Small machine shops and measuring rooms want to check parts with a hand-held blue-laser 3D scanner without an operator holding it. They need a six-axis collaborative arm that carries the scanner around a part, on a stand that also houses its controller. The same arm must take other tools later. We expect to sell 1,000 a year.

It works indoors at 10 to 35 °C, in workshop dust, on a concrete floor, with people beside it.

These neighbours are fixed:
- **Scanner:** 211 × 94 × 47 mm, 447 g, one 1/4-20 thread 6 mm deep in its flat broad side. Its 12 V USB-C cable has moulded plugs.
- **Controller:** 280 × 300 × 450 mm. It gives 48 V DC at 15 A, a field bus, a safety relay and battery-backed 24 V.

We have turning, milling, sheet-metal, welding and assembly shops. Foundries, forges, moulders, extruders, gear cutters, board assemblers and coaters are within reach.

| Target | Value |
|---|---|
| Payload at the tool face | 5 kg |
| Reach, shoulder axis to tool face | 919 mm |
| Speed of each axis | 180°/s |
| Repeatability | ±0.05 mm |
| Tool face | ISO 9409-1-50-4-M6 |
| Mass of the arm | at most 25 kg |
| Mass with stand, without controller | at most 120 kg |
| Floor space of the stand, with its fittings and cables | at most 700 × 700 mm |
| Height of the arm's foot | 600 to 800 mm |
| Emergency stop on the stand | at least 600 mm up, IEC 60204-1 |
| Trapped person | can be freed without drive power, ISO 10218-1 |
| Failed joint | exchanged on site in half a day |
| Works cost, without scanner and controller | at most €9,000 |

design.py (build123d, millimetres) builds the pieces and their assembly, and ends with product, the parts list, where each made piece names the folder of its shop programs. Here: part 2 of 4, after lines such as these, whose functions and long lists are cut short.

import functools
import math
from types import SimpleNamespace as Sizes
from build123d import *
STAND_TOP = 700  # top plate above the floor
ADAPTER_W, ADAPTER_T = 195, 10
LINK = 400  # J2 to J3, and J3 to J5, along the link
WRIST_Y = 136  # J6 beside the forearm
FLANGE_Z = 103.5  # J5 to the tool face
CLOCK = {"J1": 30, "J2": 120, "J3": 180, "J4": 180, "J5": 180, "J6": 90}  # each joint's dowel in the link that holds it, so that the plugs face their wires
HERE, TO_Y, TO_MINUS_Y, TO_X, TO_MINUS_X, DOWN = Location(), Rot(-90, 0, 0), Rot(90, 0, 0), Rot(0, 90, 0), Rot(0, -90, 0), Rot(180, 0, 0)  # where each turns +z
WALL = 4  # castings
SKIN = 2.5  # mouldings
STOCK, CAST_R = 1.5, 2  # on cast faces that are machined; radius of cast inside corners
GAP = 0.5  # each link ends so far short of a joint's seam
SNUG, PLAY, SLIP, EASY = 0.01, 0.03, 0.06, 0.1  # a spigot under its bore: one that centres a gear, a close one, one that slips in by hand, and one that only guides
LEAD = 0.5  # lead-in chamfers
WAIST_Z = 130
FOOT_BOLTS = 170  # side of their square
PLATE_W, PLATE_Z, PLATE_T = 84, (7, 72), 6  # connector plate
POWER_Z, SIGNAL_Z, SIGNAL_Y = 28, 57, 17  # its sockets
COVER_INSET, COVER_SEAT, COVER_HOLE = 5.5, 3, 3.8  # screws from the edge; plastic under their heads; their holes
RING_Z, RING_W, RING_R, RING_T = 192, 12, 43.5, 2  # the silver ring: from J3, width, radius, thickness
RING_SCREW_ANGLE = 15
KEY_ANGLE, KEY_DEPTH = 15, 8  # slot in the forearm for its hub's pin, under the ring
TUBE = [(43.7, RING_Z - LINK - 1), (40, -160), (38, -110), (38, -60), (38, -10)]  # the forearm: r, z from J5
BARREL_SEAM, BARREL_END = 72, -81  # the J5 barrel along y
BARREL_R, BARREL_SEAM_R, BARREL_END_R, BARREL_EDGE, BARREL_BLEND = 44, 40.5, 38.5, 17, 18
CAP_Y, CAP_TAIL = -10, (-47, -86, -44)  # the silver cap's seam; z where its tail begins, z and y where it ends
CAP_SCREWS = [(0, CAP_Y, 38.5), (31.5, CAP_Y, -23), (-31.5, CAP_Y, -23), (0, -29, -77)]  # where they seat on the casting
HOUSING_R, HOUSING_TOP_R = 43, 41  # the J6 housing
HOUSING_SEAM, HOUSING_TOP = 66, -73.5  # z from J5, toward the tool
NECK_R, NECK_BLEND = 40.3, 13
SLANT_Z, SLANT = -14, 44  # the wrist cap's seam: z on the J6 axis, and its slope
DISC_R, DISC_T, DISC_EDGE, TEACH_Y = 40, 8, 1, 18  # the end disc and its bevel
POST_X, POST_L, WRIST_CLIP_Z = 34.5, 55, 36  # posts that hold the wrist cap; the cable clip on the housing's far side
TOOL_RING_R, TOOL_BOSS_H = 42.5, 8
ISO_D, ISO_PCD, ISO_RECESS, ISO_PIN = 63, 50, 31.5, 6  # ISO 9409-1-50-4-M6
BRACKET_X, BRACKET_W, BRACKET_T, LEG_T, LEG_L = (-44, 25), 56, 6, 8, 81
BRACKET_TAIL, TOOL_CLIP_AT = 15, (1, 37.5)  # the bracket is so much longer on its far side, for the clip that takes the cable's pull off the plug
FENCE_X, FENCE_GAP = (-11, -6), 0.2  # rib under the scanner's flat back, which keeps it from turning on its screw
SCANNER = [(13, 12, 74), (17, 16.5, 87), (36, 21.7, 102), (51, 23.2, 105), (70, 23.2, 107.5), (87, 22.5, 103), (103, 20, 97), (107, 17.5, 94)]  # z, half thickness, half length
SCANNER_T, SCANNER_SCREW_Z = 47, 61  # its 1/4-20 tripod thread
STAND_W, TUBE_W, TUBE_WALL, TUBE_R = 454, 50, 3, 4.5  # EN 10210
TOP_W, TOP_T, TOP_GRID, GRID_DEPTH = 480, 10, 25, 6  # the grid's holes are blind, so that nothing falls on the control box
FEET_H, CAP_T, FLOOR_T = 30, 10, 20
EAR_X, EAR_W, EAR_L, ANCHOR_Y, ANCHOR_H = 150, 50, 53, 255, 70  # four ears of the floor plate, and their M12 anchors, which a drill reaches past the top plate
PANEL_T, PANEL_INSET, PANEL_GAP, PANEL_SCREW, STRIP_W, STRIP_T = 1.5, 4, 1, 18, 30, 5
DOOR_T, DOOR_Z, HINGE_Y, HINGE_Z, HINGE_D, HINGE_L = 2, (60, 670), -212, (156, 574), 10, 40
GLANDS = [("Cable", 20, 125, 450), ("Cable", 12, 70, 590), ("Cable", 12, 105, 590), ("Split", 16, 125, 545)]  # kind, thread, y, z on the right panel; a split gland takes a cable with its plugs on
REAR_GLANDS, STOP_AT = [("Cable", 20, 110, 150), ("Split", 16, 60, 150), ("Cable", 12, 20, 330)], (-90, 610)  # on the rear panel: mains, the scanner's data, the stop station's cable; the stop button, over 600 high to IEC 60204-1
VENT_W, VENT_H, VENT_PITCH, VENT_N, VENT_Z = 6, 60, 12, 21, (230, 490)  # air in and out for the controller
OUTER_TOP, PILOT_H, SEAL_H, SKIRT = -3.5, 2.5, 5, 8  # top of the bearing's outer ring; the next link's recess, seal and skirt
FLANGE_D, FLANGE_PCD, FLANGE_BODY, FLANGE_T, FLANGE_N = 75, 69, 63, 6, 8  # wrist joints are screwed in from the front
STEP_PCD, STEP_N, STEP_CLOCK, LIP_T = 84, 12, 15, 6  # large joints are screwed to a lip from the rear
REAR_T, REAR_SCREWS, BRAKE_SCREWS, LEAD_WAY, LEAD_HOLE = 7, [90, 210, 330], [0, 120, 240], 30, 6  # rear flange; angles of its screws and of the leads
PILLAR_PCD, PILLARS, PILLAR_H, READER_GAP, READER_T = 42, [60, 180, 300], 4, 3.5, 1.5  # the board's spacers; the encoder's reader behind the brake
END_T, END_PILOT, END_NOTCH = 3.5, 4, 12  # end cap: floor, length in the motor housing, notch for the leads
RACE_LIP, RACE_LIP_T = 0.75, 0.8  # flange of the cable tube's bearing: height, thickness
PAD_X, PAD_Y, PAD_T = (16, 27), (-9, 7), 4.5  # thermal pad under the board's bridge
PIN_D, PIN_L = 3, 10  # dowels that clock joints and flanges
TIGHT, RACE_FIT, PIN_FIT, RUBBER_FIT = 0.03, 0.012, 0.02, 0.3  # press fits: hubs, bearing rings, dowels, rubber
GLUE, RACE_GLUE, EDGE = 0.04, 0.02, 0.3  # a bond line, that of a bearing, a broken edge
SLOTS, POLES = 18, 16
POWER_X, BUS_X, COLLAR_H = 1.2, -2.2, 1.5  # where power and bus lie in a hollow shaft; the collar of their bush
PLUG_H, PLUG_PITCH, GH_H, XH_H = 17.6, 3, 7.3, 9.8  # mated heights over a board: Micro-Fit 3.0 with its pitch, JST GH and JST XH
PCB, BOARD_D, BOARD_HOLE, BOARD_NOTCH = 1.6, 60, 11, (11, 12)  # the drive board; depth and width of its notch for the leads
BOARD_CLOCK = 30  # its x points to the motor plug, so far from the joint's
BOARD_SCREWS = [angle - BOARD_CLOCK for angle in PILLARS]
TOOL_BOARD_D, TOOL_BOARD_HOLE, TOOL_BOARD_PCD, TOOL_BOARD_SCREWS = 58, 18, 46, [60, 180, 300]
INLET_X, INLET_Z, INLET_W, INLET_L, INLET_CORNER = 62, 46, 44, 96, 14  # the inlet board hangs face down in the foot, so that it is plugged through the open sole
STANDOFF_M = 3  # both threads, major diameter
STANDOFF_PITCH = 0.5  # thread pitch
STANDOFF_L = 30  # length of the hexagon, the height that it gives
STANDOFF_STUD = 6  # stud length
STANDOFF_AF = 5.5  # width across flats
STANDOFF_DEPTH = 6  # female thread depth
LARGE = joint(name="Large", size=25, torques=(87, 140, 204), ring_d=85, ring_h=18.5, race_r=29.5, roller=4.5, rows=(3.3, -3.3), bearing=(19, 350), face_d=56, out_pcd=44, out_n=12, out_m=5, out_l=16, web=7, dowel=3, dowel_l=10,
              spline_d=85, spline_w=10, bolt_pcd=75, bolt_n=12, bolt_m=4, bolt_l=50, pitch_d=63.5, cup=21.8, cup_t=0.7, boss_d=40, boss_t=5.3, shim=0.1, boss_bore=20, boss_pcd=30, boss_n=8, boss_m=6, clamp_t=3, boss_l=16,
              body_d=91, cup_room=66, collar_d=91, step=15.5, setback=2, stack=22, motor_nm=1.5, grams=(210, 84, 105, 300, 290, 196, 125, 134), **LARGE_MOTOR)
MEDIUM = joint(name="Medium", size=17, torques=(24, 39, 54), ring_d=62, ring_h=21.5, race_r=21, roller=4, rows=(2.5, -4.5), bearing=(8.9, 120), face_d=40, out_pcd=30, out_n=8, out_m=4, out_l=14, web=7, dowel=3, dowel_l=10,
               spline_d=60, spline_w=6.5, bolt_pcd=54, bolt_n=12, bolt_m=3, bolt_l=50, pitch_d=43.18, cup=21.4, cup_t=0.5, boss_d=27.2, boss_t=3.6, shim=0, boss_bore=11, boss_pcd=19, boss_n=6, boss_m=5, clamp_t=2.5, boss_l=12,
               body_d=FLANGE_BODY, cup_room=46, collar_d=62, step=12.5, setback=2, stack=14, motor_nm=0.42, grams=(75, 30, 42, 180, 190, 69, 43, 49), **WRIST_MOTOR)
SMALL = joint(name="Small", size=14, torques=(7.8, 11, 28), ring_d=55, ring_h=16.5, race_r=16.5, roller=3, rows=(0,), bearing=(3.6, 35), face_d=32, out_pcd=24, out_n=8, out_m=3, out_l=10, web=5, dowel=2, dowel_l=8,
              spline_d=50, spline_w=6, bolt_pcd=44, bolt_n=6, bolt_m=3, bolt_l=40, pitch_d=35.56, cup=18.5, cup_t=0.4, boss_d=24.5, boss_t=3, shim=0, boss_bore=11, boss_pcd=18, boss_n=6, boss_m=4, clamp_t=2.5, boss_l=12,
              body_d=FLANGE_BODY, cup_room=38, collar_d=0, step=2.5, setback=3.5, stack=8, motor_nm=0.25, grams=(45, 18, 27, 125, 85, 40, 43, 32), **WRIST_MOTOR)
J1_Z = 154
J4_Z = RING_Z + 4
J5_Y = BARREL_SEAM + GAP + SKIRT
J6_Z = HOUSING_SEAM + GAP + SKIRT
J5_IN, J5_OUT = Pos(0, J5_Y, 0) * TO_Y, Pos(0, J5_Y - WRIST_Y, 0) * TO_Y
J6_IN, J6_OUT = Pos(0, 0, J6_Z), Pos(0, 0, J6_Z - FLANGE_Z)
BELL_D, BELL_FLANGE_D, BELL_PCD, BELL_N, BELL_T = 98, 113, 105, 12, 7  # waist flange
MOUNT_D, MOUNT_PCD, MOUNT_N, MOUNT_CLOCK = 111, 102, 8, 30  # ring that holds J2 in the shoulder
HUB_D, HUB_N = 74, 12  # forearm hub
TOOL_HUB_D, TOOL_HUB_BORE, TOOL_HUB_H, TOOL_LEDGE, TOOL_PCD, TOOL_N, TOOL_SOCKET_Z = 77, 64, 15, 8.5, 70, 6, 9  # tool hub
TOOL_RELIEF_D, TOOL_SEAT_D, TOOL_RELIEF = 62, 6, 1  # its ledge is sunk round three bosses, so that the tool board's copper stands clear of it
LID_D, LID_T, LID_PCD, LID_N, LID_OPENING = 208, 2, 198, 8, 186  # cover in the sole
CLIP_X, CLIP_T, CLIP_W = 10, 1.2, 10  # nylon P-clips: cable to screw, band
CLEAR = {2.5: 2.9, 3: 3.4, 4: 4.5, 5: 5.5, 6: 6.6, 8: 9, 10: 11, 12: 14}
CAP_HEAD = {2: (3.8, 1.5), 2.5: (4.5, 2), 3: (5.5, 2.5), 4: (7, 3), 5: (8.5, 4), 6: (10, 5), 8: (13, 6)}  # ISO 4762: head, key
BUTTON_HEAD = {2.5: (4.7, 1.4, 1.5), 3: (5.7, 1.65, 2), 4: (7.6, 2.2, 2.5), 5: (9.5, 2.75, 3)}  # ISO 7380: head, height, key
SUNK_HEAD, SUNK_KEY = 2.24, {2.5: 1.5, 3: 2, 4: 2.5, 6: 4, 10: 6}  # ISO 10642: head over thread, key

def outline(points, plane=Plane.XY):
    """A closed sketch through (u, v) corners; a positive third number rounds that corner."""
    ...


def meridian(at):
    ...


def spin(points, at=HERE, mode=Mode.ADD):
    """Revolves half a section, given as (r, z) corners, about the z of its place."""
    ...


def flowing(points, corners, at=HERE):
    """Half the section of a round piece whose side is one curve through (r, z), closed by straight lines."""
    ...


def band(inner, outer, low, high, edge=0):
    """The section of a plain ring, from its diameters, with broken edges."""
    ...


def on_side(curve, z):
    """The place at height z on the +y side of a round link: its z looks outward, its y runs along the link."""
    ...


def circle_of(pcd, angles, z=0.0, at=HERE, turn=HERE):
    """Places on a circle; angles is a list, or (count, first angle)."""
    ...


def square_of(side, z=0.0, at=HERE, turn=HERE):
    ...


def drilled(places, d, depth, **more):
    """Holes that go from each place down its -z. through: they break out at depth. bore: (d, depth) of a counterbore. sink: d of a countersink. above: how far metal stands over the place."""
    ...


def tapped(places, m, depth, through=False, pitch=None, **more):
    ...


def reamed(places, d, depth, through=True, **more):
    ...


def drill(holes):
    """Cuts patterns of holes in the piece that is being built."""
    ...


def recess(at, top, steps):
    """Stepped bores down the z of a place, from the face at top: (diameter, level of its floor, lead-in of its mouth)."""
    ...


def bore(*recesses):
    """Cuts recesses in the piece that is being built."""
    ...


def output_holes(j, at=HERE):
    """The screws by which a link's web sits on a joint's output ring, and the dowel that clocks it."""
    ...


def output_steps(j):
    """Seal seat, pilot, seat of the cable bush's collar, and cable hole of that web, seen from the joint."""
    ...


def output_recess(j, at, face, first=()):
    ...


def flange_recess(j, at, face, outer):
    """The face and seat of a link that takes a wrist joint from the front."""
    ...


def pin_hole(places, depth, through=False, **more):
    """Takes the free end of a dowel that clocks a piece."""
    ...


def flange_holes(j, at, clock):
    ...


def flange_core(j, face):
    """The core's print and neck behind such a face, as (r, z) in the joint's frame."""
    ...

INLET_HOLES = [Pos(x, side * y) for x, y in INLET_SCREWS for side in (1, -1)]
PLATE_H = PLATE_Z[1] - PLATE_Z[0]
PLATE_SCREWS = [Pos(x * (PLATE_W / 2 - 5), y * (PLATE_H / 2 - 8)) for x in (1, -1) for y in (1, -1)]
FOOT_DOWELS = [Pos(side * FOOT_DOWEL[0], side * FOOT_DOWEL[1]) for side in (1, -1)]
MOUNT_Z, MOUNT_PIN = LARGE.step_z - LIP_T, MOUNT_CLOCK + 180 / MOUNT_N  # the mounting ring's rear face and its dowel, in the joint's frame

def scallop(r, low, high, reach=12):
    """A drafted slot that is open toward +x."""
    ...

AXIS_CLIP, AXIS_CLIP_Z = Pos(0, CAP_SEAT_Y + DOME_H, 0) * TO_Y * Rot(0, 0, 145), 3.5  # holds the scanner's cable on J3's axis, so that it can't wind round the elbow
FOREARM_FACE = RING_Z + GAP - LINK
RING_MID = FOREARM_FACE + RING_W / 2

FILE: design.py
HUB_SCREW_Z = RING_MID - (J4_Z - LINK)  # in the joint's frame
FOREARM_CLIP = on_side(TUBE, -165)
RING_SCREWS = [side + way * RING_SCREW_ANGLE for side in (90, 270) for way in (1, -1)]


@functools.cache
def forearm_body(less, front):
    """Tube and barrel with their blend, a wall inside the skin; the barrel ends at y = front."""
    end = (BARREL_END_R - less, BARREL_END + less)
    with BuildPart() as part:
        with BuildSketch(meridian(TO_Y * Rot(0, 0, -90))) as section:
            with BuildLine():
                ThreePointArc(end, (BARREL_R - less, 5), (BARREL_SEAM_R - less, BARREL_SEAM + 1))
                Polyline((BARREL_SEAM_R - less, BARREL_SEAM + 1), (0, BARREL_SEAM + 1), (0, end[1]), end)
            make_face()
            fillet(section.vertices().sort_by_distance((*end, 0))[0], BARREL_EDGE - less)
        revolve(axis=Axis.Y)
        revolve(flowing([(r - less, z) for r, z in TUBE], [(0, TUBE[-1][1]), (0, TUBE[0][1])], Rot(0, 0, 90)), Axis.Z)
        fillet(part.edges().filter_by(GeomType.BSPLINE).filter_by(lambda e: e.bounding_box().min.Z > -60 and e.bounding_box().max.Z < 0), BARREL_BLEND + less)
        if front < BARREL_SEAM:
            spin(band(0, 2 * BARREL_R + 4, front, BARREL_SEAM + 5), TO_Y, Mode.SUBTRACT)
            fillet(part.edges(Select.NEW), CAST_R)
    return part.part


def cap_zone(gap, margin=15):
    """All that lies on the cap's side of its seam, grown by a gap."""
    y, (begin, end, tip) = CAP_Y + gap, CAP_TAIL
    with BuildPart() as zone:
        with BuildSketch(Plane.YZ):
            with BuildLine():
                tail = TangentArc((y, begin), (tip, end - gap), tangent=(0, -1))
                Polyline(tail @ 1, (BARREL_END - margin, end - gap - 4), (BARREL_END - margin, BARREL_R + margin), (y, BARREL_R + margin), (y, begin))
            make_face()
        extrude(amount=BARREL_R + margin, both=True)
    return zone.part


def cap_screws():
    """Where the cap's screws seat on the casting; x looks outward."""
    return [Pos(p) * TO_MINUS_Y * Rot(0, 0, math.degrees(math.atan2(p[2], p[0]))) for p in CAP_SCREWS]


def forearm_outside():
    return forearm_body(0, BARREL_SEAM + 1)


@functools.cache
def forearm_core():
    """The room inside, whose print is all that the cap takes up."""
    hub = HUB_D / 2 - STOCK - 0.5
    with BuildPart() as part:
        add(forearm_body(WALL, J5_Y + MEDIUM.flange_z - 11))
        spin(band(0, 2 * RING_R + 10, FOREARM_FACE - 10, FOREARM_FACE + RING_W + 3), mode=Mode.SUBTRACT)
        fillet(part.edges(Select.NEW), CAST_R)
        spin(band(0, 2 * hub, FOREARM_FACE - 35, FOREARM_FACE + RING_W + 6))
        spin(flange_core(MEDIUM, BARREL_SEAM - GAP - J5_Y), J5_IN)
        add(cap_zone(GAP, 8))
        for p in cap_screws()[:3]:
            spin([(0, STOCK), (4.6, STOCK), (4.6, -13, 4), (0, -13)], p * Pos(-0.4, 0), Mode.SUBTRACT)  # bosses, faced to carry the cap
        with BuildSketch(Plane(cap_screws()[3] * Pos(0, 0, STOCK))):
            SlotCenterPoint((7, 0), (0, 0), 9)
        extrude(amount=-8, mode=Mode.SUBTRACT)  # the lug under the cap's tail, and its root
        with Locations((0, -TUBE[2][0] + 8, CAP_TAIL[1] - 4.5)):
            Box(8, 12, 7, mode=Mode.SUBTRACT)
    return part.part


def forearm_recesses():
    return [recess(DOWN, -FOREARM_FACE + STOCK + 1, [(100, -FOREARM_FACE, 0), (HUB_D, LINK - J4_Z - MEDIUM.web, 0.3)]), flange_recess(MEDIUM, J5_IN, BARREL_SEAM - GAP - J5_Y, 90)]


def forearm_radial_holes():
    d = 2 * (RING_R - RING_T)
    return [drilled(circle_of(d - 0.4, (HUB_N, 0), RING_MID, turn=TO_X), CLEAR[3], 4.6, sink=3 * SUNK_HEAD, above=0.3), tapped(circle_of(d, RING_SCREWS, RING_MID, turn=TO_X), 2.5, 4.6, True), tapped([FOREARM_CLIP], 4, 4.5, True)]


def forearm_holes():
    return [*flange_holes(MEDIUM, J5_IN, CLOCK["J5"]), tapped(cap_screws()[:3], 3, 8.2, bore=(12, 0), above=STOCK), tapped(cap_screws()[3:], 3, 6.5, True, bore=(10, 0), above=STOCK)]


def make_forearm():
    with BuildPart() as forearm:
        add(forearm_outside())
        add(forearm_core(), mode=Mode.SUBTRACT)
        bore(*forearm_recesses())
        spin(band(2 * (RING_R - RING_T), 100, FOREARM_FACE - 1, FOREARM_FACE + RING_W + 0.2), mode=Mode.SUBTRACT)  # rebate for the ring
        with Locations(*circle_of(HUB_D, [KEY_ANGLE], FOREARM_FACE)):
            Box(RING_W, PIN_D + EASY, 2 * KEY_DEPTH, mode=Mode.SUBTRACT)
        drill(forearm_holes() + forearm_radial_holes())
    return forearm.part


@functools.cache
def forearm_cap_outside():
    with BuildPart() as part:
        add(forearm_outside())
        add([p * scallop(3.2, COVER_SEAT, 80) for p in cap_screws()[:3]], mode=Mode.SUBTRACT)
        spin([(0, COVER_SEAT), (3.1, COVER_SEAT), (3.3, 14), (0, 14)], cap_screws()[3], Mode.SUBTRACT)
    return part.part


@functools.cache
def forearm_cap_room():
    with BuildPart() as part:
        add(forearm_body(SKIN, BARREL_SEAM + 1))
        add([p * scallop(5, -2, 80) for p in cap_screws()[:3]], mode=Mode.SUBTRACT)
        spin([(0, 0), (4.7, 0), (4.9, 12), (0, 12)], cap_screws()[3], Mode.SUBTRACT)
    return part.part


def forearm_cap_holes():
    return [drilled([p * Pos(0, 0, COVER_SEAT) for p in cap_screws()], CLEAR[3], COVER_SEAT)]


def make_forearm_cap():
    with BuildPart() as cap:
        add(forearm_cap_outside())
        add(cap_zone(0), mode=Mode.INTERSECT)
        add(forearm_cap_room(), mode=Mode.SUBTRACT)
        drill(forearm_cap_holes())
    return cap.part


RING_ARC = 179  # each half


def make_ring_half():
    """Half of the silver ring, about +x."""
    with BuildPart() as half:
        revolve(outline(band(2 * (RING_R - RING_T), 2 * RING_R, -RING_W / 2, RING_W / 2), meridian(Rot(0, 0, -RING_ARC / 2))), Axis.Z, RING_ARC)
        drill([drilled(circle_of(2 * RING_R, [90 - RING_SCREW_ANGLE, RING_SCREW_ANGLE - 90], turn=TO_X), CLEAR[2.5], RING_T)])
    return half.part


# ---------------------------------------------------------------- wrist housing, its cap and the end disc
SLANTED = Pos(0, 0, SLANT_Z) * Rot(SLANT, 0, 0)  # the cap lies on its -z side
POST_Z = HOUSING_TOP + SKIN + POST_L
POSTS = [Pos(x, 0, POST_Z) * DOWN for x in (POST_X, -POST_X)]


def housing(less, top):
    def r(z):
        return HOUSING_TOP_R + (HOUSING_R + 0.3 - HOUSING_TOP_R) * (z - HOUSING_TOP) / (HOUSING_SEAM - HOUSING_TOP) - less
    return [(0, top), (r(top), top), (r(HOUSING_SEAM + 1), HOUSING_SEAM + 1), (0, HOUSING_SEAM + 1)]


WRIST_CLIP = on_side(housing(0, HOUSING_TOP)[1:3], WRIST_CLIP_Z)


def wrist_body(less):
    """Housing and neck with their blend, a wall inside the skin."""
    with BuildPart() as part:
        spin(housing(less, HOUSING_TOP - 5), Rot(0, 0, 90))
        spin(band(0, 2 * (NECK_R - less), 0, WRIST_Y - BARREL_SEAM + 1), TO_MINUS_Y * Rot(0, 0, 90))
        fillet(part.edges().filter_by(GeomType.BSPLINE), NECK_BLEND + less)
    return part.part


def beyond_slant(shift):
    with BuildPart() as part:
        with Locations(SLANTED * Pos(0, 0, shift)):
            Box(120, 190, 90, align=(Align.CENTER, Align.CENTER, Align.MAX))
    return part.part


@functools.cache
def wrist_outside():
    return wrist_body(0)


@functools.cache
def wrist_cores():
    """The core of the housing, whose print is all that the cap takes up; the core of J5's seat."""
    web = J5_Y - WRIST_Y + MEDIUM.web + STOCK
    with BuildPart() as room:
        add(wrist_body(WALL))
        with Locations((0, web, 0)):
            Box(120, 30, 160, align=(Align.CENTER, Align.MAX, Align.CENTER), mode=Mode.SUBTRACT)
        fillet(room.edges(Select.NEW), CAST_R)
        spin(band(0, 120, J6_Z + SMALL.flange_z - 11, J6_Z), mode=Mode.SUBTRACT)
        fillet(room.edges(Select.NEW), CAST_R)
        spin(flange_core(SMALL, HOUSING_SEAM - GAP - J6_Z), J6_IN)
        add(beyond_slant(GAP))
        with BuildSketch(Plane.XY.offset(POST_Z - STOCK)):
            with PolarLocations(POST_X + 0.3, 2):
                Circle(4.2)
        extrude(amount=15, mode=Mode.SUBTRACT)  # bosses for the posts, and their roots
        with Locations(*circle_of(2 * POST_X + 4, [0, 180], POST_Z + 8)):
            Box(4.4, 8, 10, mode=Mode.SUBTRACT)
    with BuildPart() as seat:
        seal, floor = MEDIUM.ring_d / 2 + 3 - STOCK, -PILOT_H - STOCK
        spin([(0, -SKIRT - 30), (seal, -SKIRT - 30), (seal, floor, CAST_R), (0, floor)], J5_OUT)
    return [room.part, seat.part]


def wrist_recesses():
    return [output_recess(MEDIUM, J5_OUT, SKIRT + STOCK, [(95, SKIRT, 0)]), recess(J5_OUT, MEDIUM.web + STOCK + 1, [(40, MEDIUM.web, 0)]), flange_recess(SMALL, J6_IN, HOUSING_SEAM - GAP - J6_Z, 95)]


def wrist_holes():
    return [*output_holes(MEDIUM, J5_OUT), *flange_holes(SMALL, J6_IN, CLOCK["J6"]), tapped(POSTS, 4, 9.2, bore=(12, 0), above=STOCK), tapped([WRIST_CLIP], 4, 4.5, True)]


def make_wrist_housing():
    with BuildPart() as wrist:
        add(wrist_outside())
        add(wrist_cores(), mode=Mode.SUBTRACT)
        bore(*wrist_recesses())
        drill(wrist_holes())
    return wrist.part


def wrist_cap_body(less):
    points = housing(less, HOUSING_TOP + less)
    with BuildPart() as part:
        spin([points[0], (*points[1], 1), *points[2:]])
    return part.part


DISC = Pos(0, 0, HOUSING_TOP) * DOWN
TEACH = Pos(0, -TEACH_Y)  # in the disc's frame


def wrist_cap_holes():
    return [drilled([DISC * Pos(x, 0) for x in (POST_X, -POST_X)], CLEAR[4], SKIN), drilled([DISC * TEACH], 14, SKIN)]


def make_wrist_cap():
    with BuildPart() as cap:
        add(wrist_cap_body(0))
        add(beyond_slant(0), mode=Mode.INTERSECT)
        add(wrist_cap_body(SKIN), mode=Mode.SUBTRACT)
        drill(wrist_cap_holes())
    return cap.part


END_DISC = [(0, 0), (DISC_R, 0, -0.3), (DISC_R, 3, -0.3), (DISC_R - 0.5, 3), (DISC_R - 0.5, DISC_T, -DISC_EDGE), (0, DISC_T)]


def end_disc_holes():
    return [drilled([Pos(x, 0, DISC_T) for x in (POST_X, -POST_X)], CLEAR[4], DISC_T, bore=(7.5, 4.2)), tapped([TEACH * Pos(0, 0, DISC_T)], 12, DISC_T, True, 0.75, bore=(16, 1))]


def make_end_disc():
    with BuildPart() as disc:
        spin(END_DISC)
        drill(end_disc_holes())
    return disc.part


# ---------------------------------------------------------------- the made pieces of a joint
def turned(section, holes=()):
    with BuildPart() as part:
        spin(section)
        drill(holes)
    return part.part


def pin_seat(places, depth, through=True):
    """Grips a dowel."""
    return reamed(places, PIN_D - PIN_FIT, depth, through)


def bolt_circle(j, z, turn=HERE):
    return circle_of(j.bolt_pcd, (j.bolt_n, 0), z, turn=turn)


def cup_circle(j, z, turn=HERE):
    return circle_of(j.boss_pcd, (j.boss_n, 0), z, turn=turn)


def gear_housing_section(j):
    top, end, body = j.top_z, j.spline_z - 2, (j.body_d - PLAY) / 2
    outside = [(body, top, -LEAD)] if j is LARGE else [(FLANGE_D / 2, top, -LEAD), (FLANGE_D / 2, j.flange_z, -EDGE), (body, j.flange_z)]
    return [(j.cup_room / 2, j.race_z, -EDGE), (j.ring_d / 2, j.race_z), (j.ring_d / 2, top, -EDGE), *outside, (body, end, -LEAD), (j.spline_d / 2, end, -EDGE), (j.spline_d / 2, j.seat_z), (j.cup_room / 2, j.seat_z, -EDGE)]


def gear_housing_holes(j):
    flange = [] if j is LARGE else [drilled(circle_of(FLANGE_PCD, (FLANGE_N, 22.5), j.top_z), CLEAR[3], FLANGE_T), pin_seat(circle_of(FLANGE_PCD, [0], j.top_z), FLANGE_T)]
    return [drilled(bolt_circle(j, j.race_z), CLEAR[j.bolt_m], j.race_z - j.seat_z), *flange]


def make_gear_housing(j):
    """Holds the output bearing and the circular spline in line."""
    return turned(gear_housing_section(j), gear_housing_holes(j))


def motor_housing_section(j):
    spigot, barrel, race, seal = (j.spline_d - SNUG) / 2, (j.barrel_d - PLAY) / 2, (j.ball_od + RACE_GLUE) / 2, j.seal_d / 2
    neck, tail, end, wall = j.spline_z - 2.5, j.brake_z - 1.5, j.coder_z - END_PILOT, j.stack_z + j.coil + 0.5
    nose = [(seal - 1, j.front_z), (seal - 1, j.front_z + 1), (seal, j.front_z + 1), (seal, j.seal_z, -EDGE), (seal + 1.5, j.seal_z, -EDGE), (seal + 1.5, j.spline_z)]
    collar = [(j.collar_d / 2, neck, -EDGE), (j.collar_d / 2, j.step_z, -EDGE), (barrel, j.step_z)] if j.collar_d else [(barrel, neck, -EDGE)]
    return [*nose, (spigot, j.spline_z, -EDGE), (spigot, neck), *collar, (barrel, tail), (barrel - 0.5, tail - 1), (barrel - 0.5, end, -LEAD), (j.brake_d / 2, end, -LEAD), (j.brake_d / 2, j.rear_z), (j.stator_d / 2, j.rear_z),
            (j.stator_d / 2, j.stack_z), (j.stator_d / 2 - 1, j.stack_z), (j.stator_d / 2 - 1, wall), (race, wall, -LEAD), (race, j.front_z)]


def rear_screws(j, d):
    return circle_of(d, REAR_SCREWS, j.rear_z - REAR_T / 2, turn=TO_X)


def motor_housing_holes(j):
    step = [tapped(circle_of(STEP_PCD, (STEP_N, STEP_CLOCK), j.step_z, turn=DOWN), 4, 7.2), pin_seat(circle_of(STEP_PCD, [0], j.step_z, turn=DOWN), PIN_L / 2, False)] if j is LARGE else []
    return [tapped(bolt_circle(j, j.spline_z), j.bolt_m, 8.5, j is SMALL), *step, drilled(rear_screws(j, j.barrel_d - 0.4), CLEAR[2.5], 2.5, sink=2.5 * SUNK_HEAD, above=0.2)]


def make_motor_housing(j):
    """Takes the stator, the end cap, the shaft seal, and the front rotor bearing, which is bonded in and holds the wave generator's thrust both ways."""
    return turned(motor_housing_section(j), motor_housing_holes(j))


def rear_flange_section(j):
    rim, boss, top, lip, floor = (j.brake_d - PLAY) / 2, j.ball_od / 2 + 3, j.spring_z + j.ball_w, j.spring_id / 2 - 0.5, j.spring_z - j.spring_h
    return [(lip, floor), (j.ball_od / 2, floor), (j.ball_od / 2, top, -LEAD), (boss, top, -EDGE), (boss, j.rear_z), (rim, j.rear_z, -0.2), (rim, j.brake_z, -EDGE), (lip, j.brake_z, -EDGE)]


def rear_flange_holes(j):
    return [tapped(circle_of(j.brake_pcd, BRAKE_SCREWS, j.brake_z, turn=DOWN), 3, REAR_T, True), drilled(circle_of(j.brake_pcd, [LEAD_WAY], j.brake_z, turn=DOWN), LEAD_HOLE, REAR_T), tapped(rear_screws(j, j.brake_d), 2.5, 6.5)]


def make_rear_flange(j):
    """Takes the rear rotor bearing with its wave washer, and carries the brake."""
    return turned(rear_flange_section(j), rear_flange_holes(j))


def end_cap_section(j):
    rim, room, seat, floor = (j.brake_d - SLIP) / 2, j.reader_d / 2 + 0.5, (j.steady.ball_od + RACE_GLUE) / 2, j.reader_z - READER_T
    return [(seat, floor), (room, floor), (room, j.coder_z, -EDGE), (rim, j.coder_z, -LEAD), (rim, j.end_z, -EDGE), (seat, j.end_z, -EDGE)]


def reader_screws(j, z):
    return circle_of(j.reader_d - 5, BRAKE_SCREWS, z)


def end_cap_holes(j):
    deep = j.coder_z - j.end_z
    return [drilled(circle_of(j.brake_pcd, BRAKE_SCREWS, j.end_z, turn=DOWN), CLEAR[3], deep, bore=(6, 3.2)), tapped(circle_of(PILLAR_PCD, PILLARS, j.end_z, turn=DOWN), 2.5, END_T if j.reader_d > PILLAR_PCD else deep, True),
            tapped([p * DOWN for p in reader_screws(j, j.end_z)], j.reader_m, END_T, True)]


def end_notch(j):
    """Radius at which the round end of the notch for the leads is centred."""
    return j.reader_d / 2 + 2.5


def make_end_cap(j):
    """Centres the encoder's reader and the cable tube's rear bearing on the motor housing, and leads the drive board's heat into it."""
    with BuildPart() as cap:
        spin(end_cap_section(j))
        with BuildSketch(Plane(Rot(0, 0, LEAD_WAY) * Pos(0, 0, j.coder_z))):
            SlotCenterPoint((j.brake_d / 2, 0), (end_notch(j), 0), END_NOTCH)
        extrude(amount=j.board_z - j.coder_z, mode=Mode.SUBTRACT)
        drill(end_cap_holes(j))
    return cap.part


GROUND_SEATS = (0, 1, 6, 7)


def shaft_steps(j):
    """From the front: diameter and end of the seats of wave generator, seal and bearing, rotor, bearing, brake hub and encoder ring."""
    rotor = j.stack_z + 1
    return [(j.cam_bore + TIGHT, j.hub_z), (j.ball_d + RACE_FIT, j.front_z - j.ball_w), (j.ball_mid, rotor + 1.5), (j.rotor_bore + 3, rotor), (j.rotor_bore - GLUE, rotor - j.room - 2), (j.ball_mid, j.spring_z + j.ball_w),
            (j.ball_d + RACE_FIT, j.brake_z - 0.5), (j.brake_bore + TIGHT, j.coder_z + 3), (j.coder_bore - GLUE, j.coder_z - 0.5)]


def rotor_shaft_section(j, stock=0.0):
    """stock: what is left on the four ground seats."""
    steps, top = [(d / 2 + stock * (k in GROUND_SEATS), z) for k, (d, z) in enumerate(shaft_steps(j))], j.cam_z + j.cam_l
    points = [(j.shaft_bore / 2, top, -EDGE), (steps[0][0], top, -EDGE)]
    for (r, z), (then, _) in zip(steps, steps[1:]):
        points += [(r, z + r - then), (then, z)] if 0 < r - then < 0.8 else [(r, z, -EDGE), (then, z)] if r > then else [(r, z), (then, z, -EDGE)]
    return [*points, (*steps[-1], -EDGE), (j.shaft_bore / 2, steps[-1][1], -EDGE)]


def make_rotor_shaft(j):
    return turned(rotor_shaft_section(j))


def boss_ring(j, d, t):
    with BuildPart() as ring:
        with BuildSketch():
            Circle(d / 2)
            Circle(j.boss_bore / 2, mode=Mode.SUBTRACT)
            with PolarLocations(j.boss_pcd / 2, j.boss_n):
                Circle(CLEAR[j.boss_m] / 2, mode=Mode.SUBTRACT)
        extrude(amount=t)
    return ring.part


def make_clamp_ring(j):
    """Spreads the screws' load over the floor of the flexible cup."""
    return boss_ring(j, j.boss_d, j.clamp_t)


def make_cable_tube(j):
    """Turns with the output, keeps the wires off the rotor and carries the output encoder's ring on a fine thread at its rear end."""
    r, length = j.tube_d / 2, j.tube_z[1] - j.tube_z[0]
    return turned([(r - 1, 0), (r, 0, -EDGE), (r, length), (r - 1, length)])


def web_section(j):
    """The underside of a turned piece that sits on an output ring, from its seal seat in to its cable hole."""
    seal, pilot, collar, hole = (d for d, _, _ in output_steps(j))
    return [(seal / 2, -SKIRT, -LEAD), (seal / 2, -PILOT_H), (pilot / 2, -PILOT_H, -EDGE), (pilot / 2, 0), (collar / 2, 0, -EDGE), (collar / 2, COLLAR_H), (hole / 2, COLLAR_H), (hole / 2, j.web, -EDGE)]


BELL_SEAT = WAIST_Z + GAP - J1_Z


def waist_flange_section():
    side, rim, foot = (BELL_D - PLAY) / 2, BELL_FLANGE_D / 2, BELL_SEAT - BELL_T
    return [*web_section(LARGE), (side, LARGE.web, -LEAD), (side, BELL_SEAT), (rim, BELL_SEAT, -EDGE), (rim, foot, -EDGE), (LARGE.body_d / 2 + 1.2, foot, -EDGE), (LARGE.body_d / 2 + 1.2, -SKIRT)]


def waist_screws():
    return circle_of(BELL_PCD, (BELL_N, 15), BELL_SEAT - BELL_T, turn=DOWN)


def waist_flange_holes():
    return [*output_holes(LARGE), drilled(waist_screws(), CLEAR[4], BELL_T), pin_seat(circle_of(BELL_PCD, [0], BELL_SEAT - BELL_T, turn=DOWN), BELL_T)]


def make_waist_flange():
    return turned(waist_flange_section(), waist_flange_holes())


def mounting_ring_section():
    return band(LARGE.barrel_d, MOUNT_D - EASY, MOUNT_Z, LARGE.step_z, LEAD)


def mount_screws():
    return circle_of(MOUNT_PCD, (MOUNT_N, MOUNT_CLOCK), LARGE.step_z)


def mounting_ring_holes():
    return [drilled(circle_of(STEP_PCD, (STEP_N, STEP_CLOCK), LARGE.step_z), CLEAR[4], LIP_T), drilled(mount_screws(), CLEAR[5], LIP_T),
            pin_hole(circle_of(STEP_PCD, [CLOCK["J2"]], LARGE.step_z), LIP_T, True), pin_seat(circle_of(MOUNT_PCD, [MOUNT_PIN], LARGE.step_z), LIP_T)]


def make_mounting_ring():
    return turned(mounting_ring_section(), mounting_ring_holes())


def forearm_hub_section():
    side = (HUB_D - PLAY) / 2
    return [*web_section(MEDIUM), (side, MEDIUM.web, -LEAD), (side, -SKIRT, -EDGE)]


def forearm_hub_holes():
    return [*output_holes(MEDIUM), tapped(circle_of(HUB_D, (HUB_N, 0), HUB_SCREW_Z, turn=TO_X), 3, 6.5), pin_seat(circle_of(HUB_D, [KEY_ANGLE], HUB_SCREW_Z, turn=TO_X), 6, False)]


def make_forearm_hub():
    return turned(forearm_hub_section(), forearm_hub_holes())


def tool_hub_section():
    side, room = (TOOL_HUB_D - SLIP) / 2, TOOL_BOARD_PCD / 2 - 4
    return [*web_section(SMALL), (room, SMALL.web), (room, TOOL_LEDGE, -EDGE), (TOOL_HUB_BORE / 2, TOOL_LEDGE), (TOOL_HUB_BORE / 2, TOOL_HUB_H, -EDGE), (side, TOOL_HUB_H, -LEAD), (side, -SKIRT, -EDGE)]


def tool_hub_holes():
    return [*output_holes(SMALL), tapped(circle_of(TOOL_PCD, (TOOL_N, 30), TOOL_HUB_H), 3, 6.2), pin_hole(circle_of(TOOL_PCD, [180], TOOL_HUB_H), 5), tapped(circle_of(TOOL_BOARD_PCD, TOOL_BOARD_SCREWS, TOOL_LEDGE), 2.5, 5.2)]


SOCKET_NOTCH = (30, 12, TOOL_SOCKET_Z - 5.5)  # x of its round end, width, floor

def make_tool_hub():
    x, w, floor = SOCKET_NOTCH
    with BuildPart() as hub:
        spin(tool_hub_section())
        with BuildSketch(Plane.XY.offset(TOOL_LEDGE)):
            Circle(TOOL_RELIEF_D / 2)
            with Locations(*circle_of(TOOL_BOARD_PCD, TOOL_BOARD_SCREWS)):
                Circle(TOOL_SEAT_D / 2, mode=Mode.SUBTRACT)
        extrude(amount=-TOOL_RELIEF, mode=Mode.SUBTRACT)
        with BuildSketch(Plane.XY.offset(floor)):
            SlotCenterPoint((x + 10, 0), (x + 2, 0), w)
        extrude(amount=TOOL_HUB_H, mode=Mode.SUBTRACT)
        drill(tool_hub_holes())
    return hub.part


TOOL_FACE = FLANGE_Z - J6_Z  # in the joint's frame
TOOL_SOCKET, TOOL_TAIL = Pos(TOOL_RING_R - 0.6, 0, TOOL_SOCKET_Z) * TO_X, 8


def tool_flange_section():
    step = TOOL_FACE - TOOL_BOSS_H
    return [(0, TOOL_FACE - 6), (ISO_RECESS / 2, TOOL_FACE - 6), (ISO_RECESS / 2, TOOL_FACE, -LEAD), (ISO_D / 2, TOOL_FACE, -LEAD), (ISO_D / 2, step), (TOOL_RING_R, step, -1), (TOOL_RING_R, -SKIRT, -LEAD),
            (TOOL_HUB_D / 2, -SKIRT, -LEAD), (TOOL_HUB_D / 2, TOOL_HUB_H), (0, TOOL_HUB_H)]


def tool_flange_holes():
    """ISO 9409-1-50-4-M6, the screws and the dowel into the hub, and the M8 tool socket."""
    step = TOOL_FACE - TOOL_BOSS_H
    return [tapped(circle_of(ISO_PCD, (4, 45), TOOL_FACE), 6, 9.5), reamed(circle_of(ISO_PCD, [180], TOOL_FACE), ISO_PIN, 7, False),
            drilled(circle_of(TOOL_PCD, (TOOL_N, 30), step), CLEAR[3], step - TOOL_HUB_H, bore=(6, 3.2)), pin_seat(circle_of(TOOL_PCD, [180], step), step - TOOL_HUB_H), tapped([TOOL_SOCKET], 10, 4, True, 0.75, bore=(14, 0), above=0.6)]


def make_tool_flange():
    return turned(tool_flange_section(), tool_flange_holes())


# ---------------------------------------------------------------- circuit boards, bare
def make_drive_board():
    depth, width = BOARD_NOTCH
    with BuildPart() as board:
        with BuildSketch():
            Circle(BOARD_D / 2)
            Circle(BOARD_HOLE / 2, mode=Mode.SUBTRACT)
            with Locations(*circle_of(BOARD_D, [-LEAD_WAY - BOARD_CLOCK])):
                RectangleRounded(2 * depth, width, 2, mode=Mode.SUBTRACT)
            with Locations(*circle_of(PILLAR_PCD, BOARD_SCREWS)):
                Circle(2.7 / 2, mode=Mode.SUBTRACT)
        extrude(amount=PCB)
    return board.part


def make_tool_board():
    with BuildPart() as board:
        with BuildSketch():
            Circle(TOOL_BOARD_D / 2)
            Circle(TOOL_BOARD_HOLE / 2, mode=Mode.SUBTRACT)
            with Locations(*circle_of(TOOL_BOARD_PCD, TOOL_BOARD_SCREWS)):
                Circle(2.7 / 2, mode=Mode.SUBTRACT)
        extrude(amount=PCB)
    return board.part


def make_inlet_board():
    with BuildPart() as board:
        with BuildSketch() as shape:
            Rectangle(INLET_W, INLET_L)
            chamfer(shape.vertices().group_by(Axis.X)[-1], INLET_CORNER)  # it passes the opening in the sole
            fillet(shape.vertices(), 3)
            with Locations(*INLET_HOLES):
                Circle(3.2 / 2, mode=Mode.SUBTRACT)
        extrude(amount=PCB)
    return board.part


# ---------------------------------------------------------------- plates of the base, and the scanner's bracket
def plate(w, h, t, corner, holes=()):
    with BuildPart() as part:
        with BuildSketch():
            RectangleRounded(w, h, corner)
        extrude(amount=t)
        drill(holes)
    return part.part


def sunk(places, m, t):
    return drilled(places, CLEAR[m], t, sink=m * SUNK_HEAD)


def lid_screws():
    """On the sole cover's outer face, which is its z = 0."""
    return circle_of(LID_PCD, (LID_N, 22.5), turn=DOWN)


def make_sole_cover():
    return turned(band(0, LID_D, 0, LID_T), [sunk(lid_screws(), 3, LID_T)])


POWER_SOCKET = Pos(0, POWER_Z - sum(PLATE_Z) / 2, PLATE_T)
SIGNAL_SOCKET, SAFETY_SOCKET = [Pos(x, SIGNAL_Z - sum(PLATE_Z) / 2, PLATE_T) for x in (SIGNAL_Y, -SIGNAL_Y)]


def connector_plate_holes():
    return [sunk([p * Pos(0, 0, PLATE_T) for p in PLATE_SCREWS], 4, PLATE_T), tapped([POWER_SOCKET], 20, PLATE_T, True, 1.5), tapped([SIGNAL_SOCKET, SAFETY_SOCKET], 16, PLATE_T, True, 1.5)]


def make_connector_plate():
    return plate(PLATE_W, PLATE_H, PLATE_T, 4, connector_plate_holes())


LEG_X = BRACKET_X[0] + LEG_T  # the face that the scanner lies on
FENCE = [(FENCE_X[1], BRACKET_T), *((x, SCANNER[0][0] - FENCE_GAP) for x in FENCE_X[::-1]), (FENCE_X[0], BRACKET_T)]
BRACKET = [(BRACKET_X[1], 0), (BRACKET_X[1], BRACKET_T), *FENCE, (LEG_X, BRACKET_T), (LEG_X, LEG_L), (BRACKET_X[0], LEG_L), (BRACKET_X[0], 9), (BRACKET_X[0] + 9, 0)]  # x, z
TRIPOD_D, TRIPOD_PITCH, TRIPOD_HEAD, TRIPOD_L, TRIPOD_DEPTH = 6.35, 1.27, 13.5, 12.7, 6  # 1/4-20 UNC; ISO 1222 lets the screw stand out 4.5
TRIPOD = Pos(BRACKET_X[0], 0, SCANNER_SCREW_Z) * TO_MINUS_X
TOOL_CLIP = Pos(*TOOL_CLIP_AT, BRACKET_T) * Rot(0, 0, -90)


def bracket_holes():
    return [drilled(circle_of(ISO_PCD, (4, 45), turn=DOWN), CLEAR[6], BRACKET_T), reamed(circle_of(ISO_PCD, [180], turn=DOWN), ISO_PIN - PIN_FIT, BRACKET_T), drilled([TRIPOD], 6.8, LEG_T, sink=TRIPOD_HEAD),
            tapped([TOOL_CLIP], 4, BRACKET_T, True)]


def make_scanner_bracket():
    with BuildPart() as bracket:
        extrude(outline(BRACKET, Plane.XZ.offset(BRACKET_W / 2)), BRACKET_W + BRACKET_TAIL, dir=(0, 1, 0))
        drill(bracket_holes())
    return bracket.part


# ---------------------------------------------------------------- stand
POST_AT = STAND_W - TUBE_W  # side of the square on which the posts stand
RAIL_L = STAND_W - 2 * TUBE_W
FRAME_Z = (FEET_H + FLOOR_T, STAND_TOP - TOP_T)
POST_LENGTH = FRAME_Z[1] - FRAME_Z[0] - CAP_T
OPENING_H, OPENING_Z = FRAME_Z[1] - FRAME_Z[0] - 2 * TUBE_W, sum(FRAME_Z) / 2
PANEL_W, PANEL_H = RAIL_L - 2 * PANEL_GAP, OPENING_H - 2 * PANEL_GAP
PANEL_HOLES = [(x * (PANEL_W / 2 - PANEL_SCREW), y * (PANEL_H / 2 - PANEL_SCREW)) for x in (1, -1) for y in (1, -1)]
GLAND_HOLES, REAR_HOLES = ([(x, z - OPENING_Z, m + 0.2) for _, m, x, z in glands] for glands in (GLANDS, REAR_GLANDS))
STOP_HOLE = (STOP_AT[0], STOP_AT[1] - OPENING_Z, 22.3)
VENTS = [((k - (VENT_N - 1) / 2) * VENT_PITCH, z - OPENING_Z, VENT_W, VENT_H) for z in VENT_Z for k in range(VENT_N)]  # x, y, width, height
DOOR_GAP, DOOR_EDGE = 0.5, 5  # from the frame; from the hinges' axis
DOOR_W, DOOR_H = 2 * (-HINGE_Y - DOOR_EDGE), DOOR_Z[1] - DOOR_Z[0]
HAND_SLOT = (-130, 120, 28, 100)  # x, y, width, height
EAR = [(EAR_X - EAR_W / 2, STAND_W / 2, 8), (EAR_X - EAR_W / 2, STAND_W / 2 + EAR_L, 15), (EAR_X + EAR_W / 2, STAND_W / 2 + EAR_L, 15), (EAR_X + EAR_W / 2, STAND_W / 2, 8), (STAND_W / 2, STAND_W / 2, TUBE_R)]
FLOOR_OUTLINE = [(x * u, y * v, r) for x, y in ((-1, -1), (-1, 1), (1, 1), (1, -1)) for u, v, r in EAR[::x * y]]  # clockwise
ANCHORS = [Pos(x * EAR_X, y * ANCHOR_Y) for x in (1, -1) for y in (1, -1)]
ADAPTER_SCREWS = 4 * TOP_GRID


def make_square_tube(length):
    with BuildPart() as tube:
        with BuildSketch():
            RectangleRounded(TUBE_W, TUBE_W, TUBE_R)
            RectangleRounded(TUBE_W - 2 * TUBE_WALL, TUBE_W - 2 * TUBE_WALL, TUBE_R - TUBE_WALL, mode=Mode.SUBTRACT)
        extrude(amount=length)
    return tube.part


def floor_plate_holes():
    return [tapped(square_of(POST_AT, FLOOR_T), 10, FLOOR_T, True), drilled([p * Pos(0, 0, FLOOR_T) for p in ANCHORS], CLEAR[12], FLOOR_T)]


def make_floor_plate():
    """Its weight keeps the stand upright until it is anchored. The anchors take the arm's stops: 480 N m of tilt and 200 N m of twist, under 0.5 kN on each."""
    with BuildPart() as floor:
        extrude(outline(FLOOR_OUTLINE[::-1]), FLOOR_T)
        drill(floor_plate_holes())
    return floor.part


def post_cap_holes():
    return [tapped([Pos(0, 0, CAP_T)], 10, CAP_T, True)]


def make_post_cap():
    return plate(TUBE_W, TUBE_W, CAP_T, TUBE_R, post_cap_holes())


def strip_holes():
    return [tapped([Pos(STRIP_W / 2 - PANEL_GAP - PANEL_SCREW, y, STRIP_T) for _, y in PANEL_HOLES[:2]], 5, STRIP_T, True)]


def make_panel_strip():
    return plate(STRIP_W, OPENING_H, STRIP_T, 1, strip_holes())


def sheet(w, h, t, holes=(), slots=()):
    with BuildPart() as part:
        with BuildSketch():
            RectangleRounded(w, h, 4)
            for x, y, d in holes:
                with Locations((x, y)):
                    Circle(d / 2, mode=Mode.SUBTRACT)
            for x, y, across, high in slots:
                with Locations((x, y)):
                    SlotOverall(high, across, 90, mode=Mode.SUBTRACT)
        extrude(amount=t)
    return part.part


def make_panel(holes=(), slots=()):
    return sheet(PANEL_W, PANEL_H, PANEL_T, [*((x, y, CLEAR[5]) for x, y in PANEL_HOLES), *holes], slots)


def make_door():
    return sheet(DOOR_W, DOOR_H, DOOR_T, slots=[HAND_SLOT])


def top_plate_holes():
    """The grid leaves out the corner screws' places, and under the adapter plate all but its four screws."""
    rows = [k * TOP_GRID for k in range(-(TOP_W // TOP_GRID // 2), TOP_W // TOP_GRID // 2 + 1)]
    grid = [Pos(x, y, TOP_T) for k, x in enumerate(rows) for y in rows[::(-1) ** k]
            if max(abs(x), abs(y)) > ADAPTER_W / 2 + 6 and math.dist((abs(x), abs(y)), (POST_AT / 2, POST_AT / 2)) > TOP_GRID / 2]
    return [tapped(grid, 6, GRID_DEPTH), tapped(square_of(ADAPTER_SCREWS, TOP_T), 6, TOP_T, True), sunk(square_of(POST_AT, TOP_T), 10, TOP_T)]


def make_top_plate():
    return plate(TOP_W, TOP_W, TOP_T, 5, top_plate_holes())


def adapter_holes():
    return [tapped(square_of(FOOT_BOLTS, ADAPTER_T), 8, ADAPTER_T, True), sunk(square_of(ADAPTER_SCREWS, ADAPTER_T), 6, ADAPTER_T), reamed([p * Pos(0, 0, ADAPTER_T) for p in FOOT_DOWELS], 6 - PIN_FIT, ADAPTER_T)]


def make_adapter_plate():
    return plate(ADAPTER_W, ADAPTER_W, ADAPTER_T, 5, adapter_holes())


# ---------------------------------------------------------------- bought: fasteners
def hexagon(across, low, high, mode=Mode.ADD):
    with BuildSketch(Plane.XY.offset(low), mode=Mode.PRIVATE) as sketch:
        RegularPolygon(across / 2, 6, major_radius=False)
    extrude(sketch.sketch, high - low, mode=mode)


def shank(m, length):
    return [(0, -length), (m / 2, -length, -min(0.12 * m, 0.6))]


def make_cap_screw(m, length):
    """ISO 4762."""
    head, key = CAP_HEAD[m]
    with BuildPart() as screw:
        spin([*shank(m, length), (m / 2, 0), (head / 2, 0), (head / 2, m, -0.1 * m), (0, m)])
        hexagon(key, 0.45 * m, m, Mode.SUBTRACT)
    return screw.part


def make_button_screw(m, length):
    """ISO 7380."""
    head, high, key = BUTTON_HEAD[m]
    with BuildPart() as screw:
        spin([*shank(m, length), (m / 2, 0), (head / 2, 0), (head / 2, 0.15 * high), (0.455 * head, 0.4 * high), (0.34 * head, 0.76 * high), (0.21 * head, high), (0, high)])
        hexagon(key, 0.35 * high, high, Mode.SUBTRACT)
    return screw.part


def make_sunk_screw(m, length, head=None):
    """ISO 10642."""
    head = head or SUNK_HEAD * m
    with BuildPart() as screw:
        spin([*shank(m, length), (m / 2, (m - head) / 2), (head / 2, 0), (0, 0)])
        hexagon(SUNK_KEY[m if m < 6 or m > 7 else 6], -0.44 * m, 0, Mode.SUBTRACT)
    return screw.part


def make_dowel(d, length):
    """ISO 2338."""
    return turned(band(0, d, 0, length, 0.1 * d))


def make_washer(bore, d, t):
    return turned(band(bore, d, 0, t))


def make_nut(m, across, high):
    with BuildPart() as nut:
        hexagon(across, 0, high)
        spin(band(0, m, 0, high), mode=Mode.SUBTRACT)
    return nut.part


def make_standoff(m, length, across, stud=0):
    """With a thread in its top; a stud, or a second thread, below."""
    with BuildPart() as standoff:
        hexagon(across, 0, length)
        spin(band(0, m, length - min(length - 1.5, 2.5 * m) if stud else 0, length), mode=Mode.SUBTRACT)
        if stud:
            spin([*shank(m, stud), (m / 2, 0), (0, 0)])
    return standoff.part


def make_inlet_standoff():
    up, down = (Align.CENTER, Align.CENTER, Align.MIN), (Align.CENTER, Align.CENTER, Align.MAX)
    with BuildPart() as standoff:
        Cylinder(0.59 * STANDOFF_AF, STANDOFF_L, align=up)
        chamfer(standoff.edges().filter_by(GeomType.CIRCLE), 0.08 * STANDOFF_AF)  # turned ends, which cut the hexagon's corners
        with BuildSketch():
            RegularPolygon(STANDOFF_AF / 2, 6, major_radius=False, rotation=30)
        extrude(amount=STANDOFF_L, mode=Mode.INTERSECT)
        with Locations((0, 0, STANDOFF_L)):
            Cylinder(STANDOFF_M / 2, STANDOFF_DEPTH, align=down, mode=Mode.SUBTRACT)  # female thread, at its major diameter
        Cylinder(STANDOFF_M / 2 - 0.65 * STANDOFF_PITCH, 1.5 * STANDOFF_PITCH, align=down)  # undercut
        with Locations((0, 0, -1.5 * STANDOFF_PITCH)):
            Cylinder(STANDOFF_M / 2, STANDOFF_STUD - 1.5 * STANDOFF_PITCH, align=down)  # stud
        chamfer(standoff.edges().group_by(Axis.Z)[0], 0.6 * STANDOFF_PITCH)
    return standoff.part


def make_p_clip(d):
    """Drawn closed, with its screw on the origin and the cable along y."""
    r = d / 2 + CLIP_T
    with BuildPart() as clip:
        with BuildSketch(Plane.XZ):
            with Locations((-CLIP_X, r)):
                Circle(r)
            with Locations((-CLIP_X, 0)):
                Rectangle(CLIP_X + 5, 2 * CLIP_T, align=Align.MIN)
            with Locations((-CLIP_X, r)):
                Circle(d / 2, mode=Mode.SUBTRACT)
        extrude(amount=CLIP_W / 2, both=True)
        fillet(clip.edges().filter_by(Axis.Z).group_by(Axis.X)[-1], 4)
        Cylinder(2.2, 10, mode=Mode.SUBTRACT)
    return clip.part


def make_adhesive_clip():
    """With the cable along y."""
    with BuildPart() as clip:
        with BuildSketch():
            RectangleRounded(19, 19, 2)
        extrude(amount=AXIS_CLIP_Z - 2)
        with BuildSketch(Plane.XZ):
            with Locations((0, AXIS_CLIP_Z)):
                Circle(2 + CLIP_T)
                Circle(2, mode=Mode.SUBTRACT)
        extrude(amount=CLIP_W / 2, both=True)
    return clip.part


def make_cable_bush(j):
    """Lines the link's hole, and is wide enough for the wires' plugs; its collar is shut in between the link and the output ring."""
    seat, way = (j.tube_d + 6 + RUBBER_FIT) / 2, j.tube_d / 2 + 1.5
    return turned([(way, 0, -EDGE), (seat + 0.7, 0), (seat + 0.7, COLLAR_H), (seat, COLLAR_H), (seat, j.web + 0.5, -LEAD), (way, j.web + 0.5, 1)])


def make_board_grommet():
    """Lines the drive board's hole; the wires slide and turn in it."""
    seat, lip, way = (BOARD_HOLE + RUBBER_FIT) / 2, BOARD_HOLE / 2 + 0.6, BOARD_HOLE / 2 - 1.5
    return turned([(way, -1.2, 0.6), (seat - 0.6, -1.2), (lip, 0), (seat, 0), (seat, PCB), (lip, PCB), (lip, PCB + 1, -EDGE), (way, PCB + 1, 1)])


def make_lead_sleeve():
    return turned(band(4.8, LEAD_HOLE - GLUE, 0, REAR_T, 0.2))


def make_connector(columns):
    """An upright Micro-Fit 3.0 header of two rows with its plug in; the latch is toward +x."""
    wide, low = columns * PLUG_PITCH, (Align.CENTER, Align.CENTER, Align.MIN)
    with BuildPart() as connector:
        with Locations((0.3, 0)):
            Box(7.4, wide + 3.6, 9.9, align=low)
        Box(6.8, wide + 0.8, PLUG_H, align=low)
        extrude(outline([(3.4, 13), (5.6, 13), (5.6, 6.5), (6.6, 6.5), (7, PLUG_H), (5.8, PLUG_H), (5.6, 14.5), (3.4, 14.5)], Plane.XZ), 1.7, both=True)
    return connector.part


def make_thermal_pad():
    """Drawn as it is squeezed"""
    with BuildPart() as pad:
        with Locations((sum(PAD_X) / 2, sum(PAD_Y) / 2, -PILLAR_H / 2)):
            Box(PAD_X[1] - PAD_X[0], PAD_Y[1] - PAD_Y[0], PILLAR_H)
    return pad.part


# ---------------------------------------------------------------- bought: the units in a joint
def race(j, r, grow):
    """The grooves of the output bearing's rows: one of crossed rollers, or two that stand back to back."""
    mid, half = (OUTER_TOP + j.race_z) / 2, j.roller / math.sqrt(2) + grow
    edge = half - (r - j.race_r + 0.5)
    return [corner for row in j.rows for corner in ((r, mid + row + edge), (j.race_r - 0.5 + half, mid + row), (r, mid + row - edge))]


def output_ring_threads(j):
    return [tapped(circle_of(j.out_pcd, (j.out_n, 0)), j.out_m, j.out_l - j.web + 1.2), tapped(cup_circle(j, -j.ring_h, DOWN), j.boss_m, j.boss_l - j.boss_t - j.clamp_t + 1)]


def flat_holes(holes):
    """Flat-ended holes of a bought unit."""
    add([place * Solid.make_cylinder(h.d / 2, h.depth, Plane(DOWN)) for h in holes for place in h.places], mode=Mode.SUBTRACT)


def make_output_ring(j):
    """The output bearing's inner ring, with each row of rollers as one band."""
    side, tube, boss = j.race_r - 0.5, (j.tube_d + GLUE) / 2, j.boss_d / 2
    with BuildPart() as ring:
        spin([(j.tube_d / 2 - 1, 0, -EDGE), (j.face_d / 2, 0, -EDGE), (j.face_d / 2, OUTER_TOP), (side, OUTER_TOP), *race(j, side, 0), (side, -j.ring_h), (boss + 2, -j.ring_h), (boss + 2, -j.ring_h - 1.5),
              (boss, -j.ring_h - 1.5, -EDGE), (boss, -j.ring_h), (tube, -j.ring_h, -EDGE), (tube, j.tube_z[1]), (j.tube_d / 2 - 1, j.tube_z[1])])
        flat_holes([*output_ring_threads(j), drilled(circle_of(j.out_pcd, [180 / j.out_n]), j.dowel - PIN_FIT, j.dowel_l / 2)])
    return ring.part


def bolt_seat(j):
    return OUTER_TOP - j.bolt_m - 0.2


def make_outer_ring(j):
    rim, side = (j.ring_d - PLAY) / 2, j.race_r + 0.5
    return turned([(rim, j.race_z, -EDGE), (rim, OUTER_TOP, -LEAD), (side, OUTER_TOP), *race(j, side, 0.04), (side, j.race_z)],
                  [drilled(bolt_circle(j, OUTER_TOP), CLEAR[j.bolt_m], OUTER_TOP - j.race_z, bore=(CAP_HEAD[j.bolt_m][0] + 0.5, OUTER_TOP - bolt_seat(j)))])


def cup_radius(j):
    return round(j.pitch_d / 2 - 0.5, 1)


def make_flexspline(j):
    r, boss, top, floor = cup_radius(j), (j.boss_d - PLAY) / 2, -j.ring_h - j.shim, j.boss_z + j.cup_t
    return turned([(j.boss_bore / 2, top), (boss, top, -EDGE), (boss, floor), (r, floor, 1.2), (r, j.seat_z + 1), (r + 0.4, j.seat_z + 0.6), (r + 0.4, j.cam_z), (r - j.cup_t, j.cam_z), (r - j.cup_t, j.boss_z, 0.6), (j.boss_bore / 2, j.boss_z)],
                  [drilled(cup_circle(j, -j.ring_h), CLEAR[j.boss_m], j.boss_t)])


def make_friction_shim(j):
    """Raises the friction under the cup's screws from 0.15 to 0.4, and their grip from 200 to 520 N m."""
    return boss_ring(j, j.boss_d - 0.4, j.shim)


def make_circular_spline(j):
    return turned(band(2 * cup_radius(j) + 1, j.spline_d - SNUG, j.spline_z, j.seat_z, EDGE), [drilled(bolt_circle(j, j.seat_z), CLEAR[j.bolt_m], j.spline_w)])


def make_wave_generator(j):
    """The cam with its thin ball bearing. The larger cams are dished round the shaft seal; size 14 is flat, and its seal lies behind it."""
    r, top, hub, dish = cup_radius(j) - j.cup_t - 0.05, j.cam_z + j.cam_l, j.cam_bore / 2, j.seal_d / 2 + 1.9
    balls = [(r - 1.2, 0), (r - 1.2, 1), (r - 0.3 * j.cam_l - 1, 1), (r - 0.3 * j.cam_l - 1, 0)]
    back = [] if j is SMALL else [(dish, j.hub_z), (dish, j.cam_z)]
    return turned([(hub, j.hub_z, -EDGE), *back, *((x, j.cam_z + z) for x, z in balls[::-1]), (r, j.cam_z, -EDGE), (r, top, -EDGE), *((x, top - z) for x, z in balls), (hub, top, -EDGE)])


def slot_sketch(j, z, less):
    inner, outer = j.gap_d / 2 + 1.5 + less, j.stator_d / 2 - 2.5 - less
    with BuildSketch(Plane.XY.offset(z), mode=Mode.PRIVATE) as slots:
        with PolarLocations((inner + outer) / 2, SLOTS):
            Rectangle(outer - inner, 1.6 * j.gap_d / SLOTS - 2 * less)
    return slots.sketch


def make_stator_stack(j):
    with BuildPart() as stack:
        spin(band(j.gap_d, j.stator_d - GLUE, j.stack_z - j.stack, j.stack_z, EDGE))
        extrude(slot_sketch(j, j.stack_z, 0), -j.stack, mode=Mode.SUBTRACT)
    return stack.part


def make_stator_windings(j):
    with BuildPart() as windings:
        for low in (j.stack_z, j.stack_z - j.stack - j.coil):
            spin([(*p, 1) for p in band(j.gap_d + 1, j.stator_d - 3, low, low + j.coil)])
        extrude(slot_sketch(j, j.stack_z, 0.1), -j.stack)
    return windings.part


def make_magnet_rotor(j):
    r, top, length = j.gap_d / 2 - 0.6, j.stack_z + 1, j.stack + 2
    with BuildPart() as rotor:
        spin(band(j.rotor_bore, 2 * r, top - length, top, EDGE))
        with BuildSketch(Plane.XY.offset(top)):
            with PolarLocations(r, POLES):
                Rectangle(4, 1)  # gaps between the magnets
        extrude(amount=-length, mode=Mode.SUBTRACT)
    return rotor.part


def ball_track(j, r, grow):
    mid, reach = j.ball_w / 2, 0.25 * j.ball_w + grow
    return [(r, mid + reach), (j.ball_mid / 2 + reach, mid + reach, 0.7 * reach), (j.ball_mid / 2 + reach, mid - reach, 0.7 * reach), (r, mid - reach)]


def make_inner_race(j):
    """With its balls as one band."""
    r = j.ball_mid / 2
    return turned([(r, 0), (j.ball_d / 2, 0, -EDGE), (j.ball_d / 2, j.ball_w, -EDGE), (r, j.ball_w), *ball_track(j, r, 0)])


def make_outer_race(j, flanged=False):
    """With its shields."""
    r, rim = j.ball_mid / 2 + 0.25, j.ball_od / 2
    foot = [(rim + RACE_LIP, 0), (rim + RACE_LIP, RACE_LIP_T), (rim, RACE_LIP_T)] if flanged else [(rim, 0, -EDGE)]
    return turned([(r, 0), *foot, (rim, j.ball_w, -EDGE), (r, j.ball_w), *ball_track(j, r, 0.02)])


def make_wave_washer(j):
    wave = (j.spring_h - j.spring_t) / 2
    rims = [Edge.make_spline([(d / 2 * math.cos(a), d / 2 * math.sin(a), wave + wave * math.cos(3 * a)) for a in (math.radians(10 * k) for k in range(36))], periodic=True) for d in (j.spring_id, j.ball_od - 0.4)]
    with BuildPart() as washer:
        extrude(Face.make_surface_from_curves(*rims), j.spring_t, dir=(0, 0, 1))
    return washer.part


def brake_disc_rim(j, play):
    hub, rim = j.magnet_d / 2 + 0.5 + 5 * play, j.brake_pcd / 2 - 3 + 5 * play
    return [(hub, j.brake_z - 2 + play), (rim, j.brake_z - 2 + play), (rim, j.brake_z - 3.5 - play), (hub, j.brake_z - 3.5 - play)]
